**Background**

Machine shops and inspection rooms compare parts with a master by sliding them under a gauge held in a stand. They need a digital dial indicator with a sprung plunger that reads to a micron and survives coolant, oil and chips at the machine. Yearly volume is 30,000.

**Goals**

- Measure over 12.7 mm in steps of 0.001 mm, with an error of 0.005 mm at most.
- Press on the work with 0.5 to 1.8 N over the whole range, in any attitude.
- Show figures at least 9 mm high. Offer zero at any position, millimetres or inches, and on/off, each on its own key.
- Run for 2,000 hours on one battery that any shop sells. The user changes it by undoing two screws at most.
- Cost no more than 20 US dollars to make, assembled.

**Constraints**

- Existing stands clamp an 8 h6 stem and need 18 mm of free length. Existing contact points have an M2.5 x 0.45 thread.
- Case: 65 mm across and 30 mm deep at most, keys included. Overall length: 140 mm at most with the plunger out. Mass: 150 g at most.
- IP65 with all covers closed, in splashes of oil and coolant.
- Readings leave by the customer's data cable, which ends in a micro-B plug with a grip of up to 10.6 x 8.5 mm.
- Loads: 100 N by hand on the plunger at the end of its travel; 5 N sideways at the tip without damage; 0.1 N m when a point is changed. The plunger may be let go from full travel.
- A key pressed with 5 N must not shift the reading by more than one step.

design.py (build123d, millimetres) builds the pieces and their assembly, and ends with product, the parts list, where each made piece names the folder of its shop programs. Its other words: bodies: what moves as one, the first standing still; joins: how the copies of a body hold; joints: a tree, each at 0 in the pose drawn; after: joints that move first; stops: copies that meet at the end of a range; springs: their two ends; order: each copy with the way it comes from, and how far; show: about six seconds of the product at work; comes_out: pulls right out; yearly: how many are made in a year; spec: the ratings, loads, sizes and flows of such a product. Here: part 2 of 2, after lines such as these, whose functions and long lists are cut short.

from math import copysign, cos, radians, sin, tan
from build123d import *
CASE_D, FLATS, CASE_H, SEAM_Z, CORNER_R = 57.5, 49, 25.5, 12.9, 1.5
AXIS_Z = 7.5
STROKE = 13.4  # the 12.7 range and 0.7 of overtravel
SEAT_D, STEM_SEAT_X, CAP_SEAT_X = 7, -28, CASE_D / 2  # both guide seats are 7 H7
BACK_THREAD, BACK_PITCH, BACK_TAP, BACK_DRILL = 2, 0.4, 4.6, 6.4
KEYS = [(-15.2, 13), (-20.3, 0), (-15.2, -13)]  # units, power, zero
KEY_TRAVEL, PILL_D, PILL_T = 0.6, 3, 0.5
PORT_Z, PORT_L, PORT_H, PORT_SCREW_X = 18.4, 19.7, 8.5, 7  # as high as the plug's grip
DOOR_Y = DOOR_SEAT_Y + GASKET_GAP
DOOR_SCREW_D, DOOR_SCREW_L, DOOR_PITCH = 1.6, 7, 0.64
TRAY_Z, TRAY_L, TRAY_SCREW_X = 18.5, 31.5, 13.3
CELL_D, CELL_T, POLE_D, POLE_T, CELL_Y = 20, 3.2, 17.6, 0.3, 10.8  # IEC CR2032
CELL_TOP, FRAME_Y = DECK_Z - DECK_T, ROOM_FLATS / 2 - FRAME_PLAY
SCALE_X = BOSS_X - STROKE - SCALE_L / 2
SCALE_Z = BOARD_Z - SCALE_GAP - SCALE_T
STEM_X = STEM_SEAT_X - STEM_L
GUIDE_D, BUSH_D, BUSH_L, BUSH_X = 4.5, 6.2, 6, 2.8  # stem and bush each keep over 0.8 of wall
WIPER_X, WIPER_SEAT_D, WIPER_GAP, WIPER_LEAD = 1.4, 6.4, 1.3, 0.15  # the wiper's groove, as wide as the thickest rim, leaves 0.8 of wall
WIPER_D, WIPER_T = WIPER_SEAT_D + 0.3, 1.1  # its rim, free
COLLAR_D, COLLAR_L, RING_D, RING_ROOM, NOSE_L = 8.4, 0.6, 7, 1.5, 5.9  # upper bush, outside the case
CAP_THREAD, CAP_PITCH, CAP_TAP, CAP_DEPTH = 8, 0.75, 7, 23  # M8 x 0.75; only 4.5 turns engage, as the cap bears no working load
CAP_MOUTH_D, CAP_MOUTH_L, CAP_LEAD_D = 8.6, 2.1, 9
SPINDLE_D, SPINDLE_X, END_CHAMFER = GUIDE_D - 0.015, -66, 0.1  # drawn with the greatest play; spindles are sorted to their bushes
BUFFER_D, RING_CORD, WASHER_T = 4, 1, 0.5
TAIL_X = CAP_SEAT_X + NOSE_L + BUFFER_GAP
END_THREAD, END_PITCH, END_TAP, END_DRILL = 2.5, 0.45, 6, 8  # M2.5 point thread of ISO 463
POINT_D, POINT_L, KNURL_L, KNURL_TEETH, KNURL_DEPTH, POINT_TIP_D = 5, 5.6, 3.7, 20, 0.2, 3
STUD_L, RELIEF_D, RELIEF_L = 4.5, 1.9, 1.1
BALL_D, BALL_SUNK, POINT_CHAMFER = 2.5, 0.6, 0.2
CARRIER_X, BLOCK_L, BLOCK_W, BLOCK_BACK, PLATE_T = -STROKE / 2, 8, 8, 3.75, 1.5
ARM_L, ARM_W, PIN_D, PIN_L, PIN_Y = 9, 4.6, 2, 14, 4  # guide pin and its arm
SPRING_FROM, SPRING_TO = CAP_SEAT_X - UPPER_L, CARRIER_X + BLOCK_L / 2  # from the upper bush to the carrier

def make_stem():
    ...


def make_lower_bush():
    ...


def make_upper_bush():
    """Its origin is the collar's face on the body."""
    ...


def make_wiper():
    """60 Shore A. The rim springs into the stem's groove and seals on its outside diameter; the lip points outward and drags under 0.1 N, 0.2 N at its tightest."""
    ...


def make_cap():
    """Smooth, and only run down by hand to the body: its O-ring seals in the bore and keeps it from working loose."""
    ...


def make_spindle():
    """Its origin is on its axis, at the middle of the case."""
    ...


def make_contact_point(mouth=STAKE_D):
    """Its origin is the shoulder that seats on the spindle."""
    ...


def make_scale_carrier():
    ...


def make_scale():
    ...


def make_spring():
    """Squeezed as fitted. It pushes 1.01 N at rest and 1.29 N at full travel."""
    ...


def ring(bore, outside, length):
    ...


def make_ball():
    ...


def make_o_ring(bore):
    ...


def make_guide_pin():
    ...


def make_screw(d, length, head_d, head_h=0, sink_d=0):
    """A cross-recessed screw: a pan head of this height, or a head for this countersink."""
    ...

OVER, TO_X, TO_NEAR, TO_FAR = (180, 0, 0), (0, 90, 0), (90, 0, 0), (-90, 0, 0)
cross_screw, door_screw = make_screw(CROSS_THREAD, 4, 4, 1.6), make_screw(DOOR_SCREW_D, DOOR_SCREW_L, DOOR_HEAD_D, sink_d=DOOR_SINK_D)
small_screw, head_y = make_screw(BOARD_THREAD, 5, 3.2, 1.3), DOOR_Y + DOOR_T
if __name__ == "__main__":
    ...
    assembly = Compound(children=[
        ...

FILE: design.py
        *[Location((x, -head_y, PORT_Z), TO_NEAR) * door_screw for x in (-PORT_SCREW_X, PORT_SCREW_X)],  # Port screw
        Location((STEM_X, 0, AXIS_Z)) * make_stem(),  # Stem-1
        Location((STEM_X + BUSH_X, 0, AXIS_Z)) * make_lower_bush(),  # Lower bush-1

        Location((STEM_X + WIPER_X + (WIPER_GAP + WIPER_T) / 2, 0, AXIS_Z), (0, -90, 0)) * make_wiper(),  # Wiper-1
        Location((CAP_SEAT_X, 0, AXIS_Z)) * make_upper_bush(),  # Upper bush-1
        Location((CAP_SEAT_X + COLLAR_L + RING_ROOM / 2, 0, AXIS_Z), TO_X) * make_o_ring(RING_D),  # Cap O-ring-1
        Location((CAP_SEAT_X, 0, AXIS_Z)) * make_cap(),  # Cap-1
        Location((0, 0, AXIS_Z)) * make_spindle(),  # Spindle-1
        Location((SPINDLE_X, 0, AXIS_Z)) * make_contact_point(),  # Contact point-1
        Location((SPINDLE_X - POINT_L + BALL_SUNK, 0, AXIS_Z)) * make_ball(),  # Ball-1
        Location((TAIL_X - RING_CORD / 2, 0, AXIS_Z), TO_X) * make_o_ring(BUFFER_D),  # Buffer-1
        Location((TAIL_X, 0, AXIS_Z), TO_X) * ring(2.7, 6, WASHER_T),  # Stop washer-1
        Location((TAIL_X + WASHER_T, 0, AXIS_Z), TO_X) * make_screw(END_THREAD, 5, 5, 2.1),  # Stop screw-1
        Location((CARRIER_X, 0, AXIS_Z)) * make_scale_carrier(),  # Scale carrier-1
        Location((SCALE_X, 0, SCALE_Z)) * make_scale(),  # Scale-1
        Location((CARRIER_X, PIN_Y, AXIS_Z), TO_FAR) * make_guide_pin(),  # Guide pin-1
        Location((CARRIER_X, 0, AXIS_Z - BLOCK_BACK), OVER) * cross_screw,  # Spindle screw-1
        Location((SPRING_FROM, 0, AXIS_Z), (0, -90, 0)) * make_spring(),  # Return spring-1
    ])

UP, DOWN, LEFT, RIGHT, NEAR, FAR = [0, 0, 1], [0, 0, -1], [-1, 0, 0], [1, 0, 0], [0, -1, 0], [0, 1, 0]
KEY_COPIES = {"units": ("Grey key-1", "Carbon pill-1"), "power": ("Red key-1", "Carbon pill-2"), "zero": ("Grey key-2", "Carbon pill-3")}
CELL_COPIES = ("Cell can-1", "Cell insulator-1", "Cell pole-1")
UNSCREWED, TRAY_OUT = 360 * 11, 25
DOORS = [("port", -DOOR_Y, PORT_Z, PORT_SCREW_X, NEAR, 5), ("tray", DOOR_Y, TRAY_Z, TRAY_SCREW_X, FAR, TRAY_OUT)]
CELL = "lithium coin and small cell CR2032, 3 V, 0.22 Ah"
LCD = "segment LCD glass, 6 digits, 4 commons, 12 segment lines, 3 V, for an elastomer connector"


def made(folder, material, finish, **more):
    return {"folder": folder, "material": material, "finish": finish, **more}


def thread(male, d, pitch, start, end):
    return {"male": male, "d": d, "pitch": pitch, "from": start, "to": end}

def unscrews(name, on, at, axis, pitch):
    return {"name": name, "type": "screw", "on": on, "moves": name, "at": at, "axis": axis, "pitch": pitch, "range": [0, UNSCREWED], "comes_out": True}


def put(way, travel, *copies):
    return {"put": list(copies), "from": way, "travel": travel}


DOOR_SCREW = {"bought": "countersunk cross-head thread-forming screw 1.6 x 7", "material": "stainless steel", "finish": "blackened steel",
              "threads": [thread(True, DOOR_SCREW_D, -DOOR_PITCH, [0, 0, -0.9], [0, 0, -DOOR_SCREW_L])]}

product = {
    "name": "Digital plunger indicator, 12.7 mm x 0.001 mm",
    "yearly": 30000,
    "pieces": {
        "Body": made("body", "aluminium A380", "black paint"),
        "Front shell": made("front_shell", "ABS", "black plastic"),
        "Shell seal": made("shell_seal", "silicone", "black rubber"),
        "Back cover": made("back_cover", "aluminium 5052-H32", "black paint"),
        "Back gasket": made("back_gasket", "foam", "black rubber"),  # oil-resistant closed-cell NBR sponge
        "Window": made("window", "PC", "clear"),
        "Cushion": made("cushion", "foam", "black rubber"),  # self-adhesive polyurethane foam
        "Display frame": made("display_frame", "ABS", "black plastic"),
        "Grey key": made("key", "silicone", "#b4b4b6 plastic"),  # the keys are self-coloured silicone
        "Red key": made("key", "silicone", "#f5402e plastic"),
        "Board": made("board", "FR4", "green"),
        "Socket riser": made("socket_riser", "FR4", "green"),
        "Minus contact": made("minus_contact", "phosphor bronze", "nickel", flexible=True),
        "Plus contact": made("plus_contact", "phosphor bronze", "nickel", flexible=True),
        "Cell tray": made("cell_tray", "ABS", "black plastic"),
        "Tray gasket": made("tray_gasket", "silicone", "black rubber"),

        "Port cover": made("port_cover", "ABS", "black plastic"),
        "Port gasket": made("port_gasket", "silicone", "black rubber"),
        "Stem": made("stem", "stainless steel 420", "stainless steel"),
        "Lower bush": made("lower_bush", "phosphor bronze", "bronze"),
        "Upper bush": made("upper_bush", "phosphor bronze", "bronze",
                           threads=[thread(True, CAP_THREAD, CAP_PITCH, [COLLAR_L + RING_ROOM, 0, 0], [NOSE_L, 0, 0])]),
        "Wiper": made("wiper", "rubber NBR", "black rubber"),
        "Cap": made("cap", "aluminium 6061-T6", "black anodised",
                    threads=[thread(False, CAP_THREAD, CAP_PITCH, [CAP_MOUTH_L, 0, 0], [CAP_TAP, 0, 0])]),
        "Spindle": made("spindle", "stainless steel 420", "stainless steel",
                        threads=[thread(False, END_THREAD, END_PITCH, [SPINDLE_X, 0, 0], [SPINDLE_X + END_TAP, 0, 0])]),
        "Contact point": made("contact_point", "stainless steel 304", "stainless steel", set=True,
                              threads=[thread(True, END_THREAD, END_PITCH, [RELIEF_L, 0, 0], [STUD_L, 0, 0])]),
        "Scale carrier": made("scale_carrier", "zinc", "zinc"),
        "Scale": made("scale", "FR4", "green"),
        "Return spring": made("return_spring", "spring steel", "steel"),
        # One glass cell between polarisers; the segments lie inside it and are drawn on its face
        "LCD glass": {"bought": LCD, "material": "glass", "finish": "#7d8c8b plastic", "grams": 5},
        "LCD segments": {"bought": LCD, "material": "polariser film", "finish": "black plastic", "grams": 0.01},
        "Elastomer connector": {"bought": "zebra elastomer connector 18 x 7.7 x 1.6", "material": "silicone", "finish": "pink rubber"},
        "Carbon pill": {"bought": "conductive carbon pill 3 x 0.5", "material": "silicone", "finish": "black rubber"},
        "Cell can": {"bought": CELL, "material": "nickel steel can with filling", "finish": "steel", "grams": 2.3},
        "Cell insulator": {"bought": CELL, "material": "pp", "finish": "black plastic", "grams": 0.01},
        "Cell pole": {"bought": CELL, "material": "stainless steel", "finish": "stainless steel", "grams": 0.7},
        "Ball": {"bought": "carbide ball 2.5, grade 25", "material": "tungsten carbide", "finish": "chrome", "grams": 0.12},
        "Cap O-ring": {"bought": "ORING 7x1"},
        "Buffer": {"bought": "ORING 4x1"},
        "Guide pin": {"bought": "ISO2338 2x14"},
        "Stop washer": {"bought": "ISO7089 M2.5"},
        "Stop screw": {"bought": "ISO7045 M2.5x5"},
        "Spindle screw": {"bought": "ISO7045 M2x4"},
        "Case screw": {"bought": "TAPPING 2.2x13"},
        "Board screw": {"bought": "ISO7045 M1.6x5"},
        "Frame screw": {"bought": "pan cross-head thread-forming screw 1.6 x 5", "material": "mild steel", "finish": "zinc steel",
                        "threads": [thread(True, DOOR_SCREW_D, -DOOR_PITCH, [0, 0, 0], [0, 0, -5])]},
        "Back screw": {"bought": "countersunk cross-head screw M2 x 5, ISO 7046", "material": "stainless steel", "finish": "blackened steel",
                       "threads": [thread(True, BACK_THREAD, BACK_PITCH, [0, 0, -1.2], [0, 0, -5])]},
        "Tray screw": DOOR_SCREW,
        "Port screw": DOOR_SCREW,
    },
    "bodies": {
        "case": ["Body-1"],
        "spindle": ["Spindle-1", "Buffer-1", "Stop washer-1", "Stop screw-1", "Scale carrier-1",
                    "Scale-1", "Guide pin-1", "Spindle screw-1"],
        **KEY_COPIES,
        "point": ["Contact point-1", "Ball-1"], "cap": ["Cap-1"],
        "port": ["Port cover-1", "Port gasket-1"], "port screw 1": ["Port screw-1"], "port screw 2": ["Port screw-2"],
        "tray": ["Cell tray-1", "Tray gasket-1"], "tray screw 1": ["Tray screw-1"], "tray screw 2": ["Tray screw-2"], "cell": CELL_COPIES,
    },
    "joins": [
        # Stem and upper bush are pressed in with sealant
        ["Stem-1", "Body-1", "press"], ["Lower bush-1", "Stem-1", "glue"], ["Upper bush-1", "Body-1", "press"],
        ["Guide pin-1", "Scale carrier-1", "press"], ["Contact point-1", "Ball-1", "stake"],
        ["Scale-1", "Scale carrier-1", "glue"], ["Window-1", "Front shell-1", "glue"], ["Cushion-1", "Display frame-1", "glue"],
        *[[screw, "Spindle-1", "glue"] for screw in ("Spindle screw-1", "Stop screw-1")],  # thread lock, which a screwdriver can undo
        ["Minus contact-1", "Board-1", "solder"], ["Plus contact-1", "Board-1", "solder"], ["Socket riser-1", "Board-1", "solder"],
        *[[*pair, "overmould"] for pair in KEY_COPIES.values()],
    ],
    "joints": [
        {"name": "plunge", "type": "slide", "on": "case", "moves": "spindle", "at": [0, 0, AXIS_Z], "axis": RIGHT, "range": [0, STROKE]},
        # A key's flange stays clamped; its web bends, and only its top and post move
        *[{"name": name, "type": "slide", "on": "case", "moves": name, "at": [x, y, CASE_H], "axis": DOWN, "range": [0, KEY_TRAVEL]}
          for name, (x, y) in zip(KEY_COPIES, KEYS)],
        unscrews("point", "spindle", [SPINDLE_X, 0, AXIS_Z], LEFT, END_PITCH),
        unscrews("cap", "case", [CAP_SEAT_X, 0, AXIS_Z], RIGHT, CAP_PITCH),
        *[unscrews(f"{door} screw {k}", "case", [side * x, y, z], way, DOOR_PITCH) for door, y, z, x, way, _ in DOORS for k, side in ((1, -1), (2, 1))],
        *[{"name": f"open {door}", "type": "slide", "on": "case", "moves": door, "at": [0, y, z], "axis": way, "range": [0, travel], "comes_out": True,
           "after": {f"{door} screw {k}": UNSCREWED for k in (1, 2)}} for door, y, z, _, way, travel in DOORS],
        # The cell only lies in the open tray, and is lifted or tipped out
        {"name": "lift cell", "type": "slide", "on": "tray", "moves": "cell", "at": [0, CELL_Y, CELL_TOP], "axis": UP, "range": [0, 5], "comes_out": True,
         "after": {"tray screw 1": UNSCREWED, "tray screw 2": UNSCREWED, "open tray": TRAY_OUT}},
    ],
    "stops": [
        {"joint": "plunge", "at": 0, "between": ["Buffer-1", "Upper bush-1"]},
        {"joint": "plunge", "at": STROKE, "between": ["Scale carrier-1", "Body-1"]},
        *[{"joint": name, "at": KEY_TRAVEL, "between": [pair[1], "Board-1"]} for name, pair in KEY_COPIES.items()],
    ],
    "springs": [{"copy": "Return spring-1", "from": ["case", [SPRING_FROM, 0, AXIS_Z]],
                 "to": ["spindle", [SPRING_TO, 0, AXIS_Z]]}],
    "order": [
        {"put": ["Body-1"]},
        put(LEFT, 15, "Stem-1"), put(RIGHT, 15, "Upper bush-1"), put(LEFT, 15, "Lower bush-1"), put(LEFT, 15, "Wiper-1"),
        {"group": "slider", "steps": [{"put": ["Scale carrier-1"]}, put(FAR, 10, "Guide pin-1"), put(UP, 10, "Scale-1")]},
        {"put": ["@slider"], "path": [[2, -3.5, 0], [0, 0, 20]]},
        put(DOWN, 15, "Return spring-1"),  # held squeezed while the spindle goes through it
        put(RIGHT, 105, "Spindle-1"), put(DOWN, 15, "Spindle screw-1"),
        put(RIGHT, 10, "Buffer-1"), put(RIGHT, 10, "Stop washer-1"), put(RIGHT, 10, "Stop screw-1"),
        {"group": "circuit", "steps": [{"put": ["Board-1"]}, put(UP, 10, "Minus contact-1", "Plus contact-1"), put(UP, 10, "Socket riser-1")]},
        put(UP, 15, "@circuit"), put(UP, 10, *[f"Board screw-{n}" for n in (1, 2, 3, 4)]), put(UP, 10, "Shell seal-1"),
        # Each pill lies in the mould, and its key is moulded onto it
        *[{"group": name, "steps": [{"put": [pair[0]]}, put(DOWN, 5, pair[1])]} for name, pair in KEY_COPIES.items()],
        {"group": "frame", "steps": [{"put": ["Display frame-1"]}, put(UP, 5, "Cushion-1")]},
        # The display is built in the upturned shell, and the case is closed face down
        {"group": "display", "steps": [{"put": ["Front shell-1"]}, put(UP, 10, "Window-1"), put(DOWN, 15, "LCD glass-1", "LCD segments-1"),
                                       *[put(DOWN, 15, "@" + name) for name in KEY_COPIES], put(DOWN, 15, "@frame"),
                                       put(DOWN, 15, "Frame screw-1", "Frame screw-2"), put(DOWN, 15, "Elastomer connector-1")]},
        put(UP, 15, "@display"), put(DOWN, 25, *[f"Case screw-{n}" for n in (1, 2, 3, 4)]),
        put(DOWN, 10, "Back gasket-1"), put(DOWN, 10, "Back cover-1"), put(DOWN, 10, *[f"Back screw-{n}" for n in (1, 2, 3, 4)]),
        {"group": "tray", "steps": [{"put": ["Cell tray-1"]}, put(NEAR, 25, "Tray gasket-1"), put(UP, 10, *CELL_COPIES)]},
        put(FAR, 30, "@tray"), put(FAR, 10, "Tray screw-1", "Tray screw-2"),
        put(NEAR, 10, "Port gasket-1"), put(NEAR, 10, "Port cover-1"), put(NEAR, 10, "Port screw-1", "Port screw-2"),
        put(RIGHT, 15, "Cap O-ring-1"), put(RIGHT, 15, "Cap-1"),
        {"group": "point", "steps": [{"put": ["Contact point-1"]}, put(LEFT, 5, "Ball-1")]},
        put(LEFT, 10, "@point"),
    ],
    "show": [
        {"move": {"power": KEY_TRAVEL}, "seconds": 0.4}, {"move": {"power": 0}, "seconds": 0.3},
        {"move": {"plunge": 2}, "seconds": 0.7},
        {"move": {"zero": KEY_TRAVEL}, "seconds": 0.4}, {"move": {"zero": 0}, "seconds": 0.3},
        {"move": {"plunge": STROKE}, "seconds": 1.8},
        {"move": {"units": KEY_TRAVEL}, "seconds": 0.4}, {"move": {"units": 0}, "seconds": 0.3},
        {"move": {"plunge": 0}, "seconds": 1.4},
    ],
    "spec": {"volts": 3, "ip": 65, "size": [125, 49, 26.5], "grams": 120, "mates": [["Spindle-1", "M2.5"]],
             "loads": [{"joint": "plunge", "newtons": 100}],  # pushed by hand against the inward stop
             "work": [{"drive": "plunge", "by": "finger", "out": "plunge", "travel": 12.7}]},
}
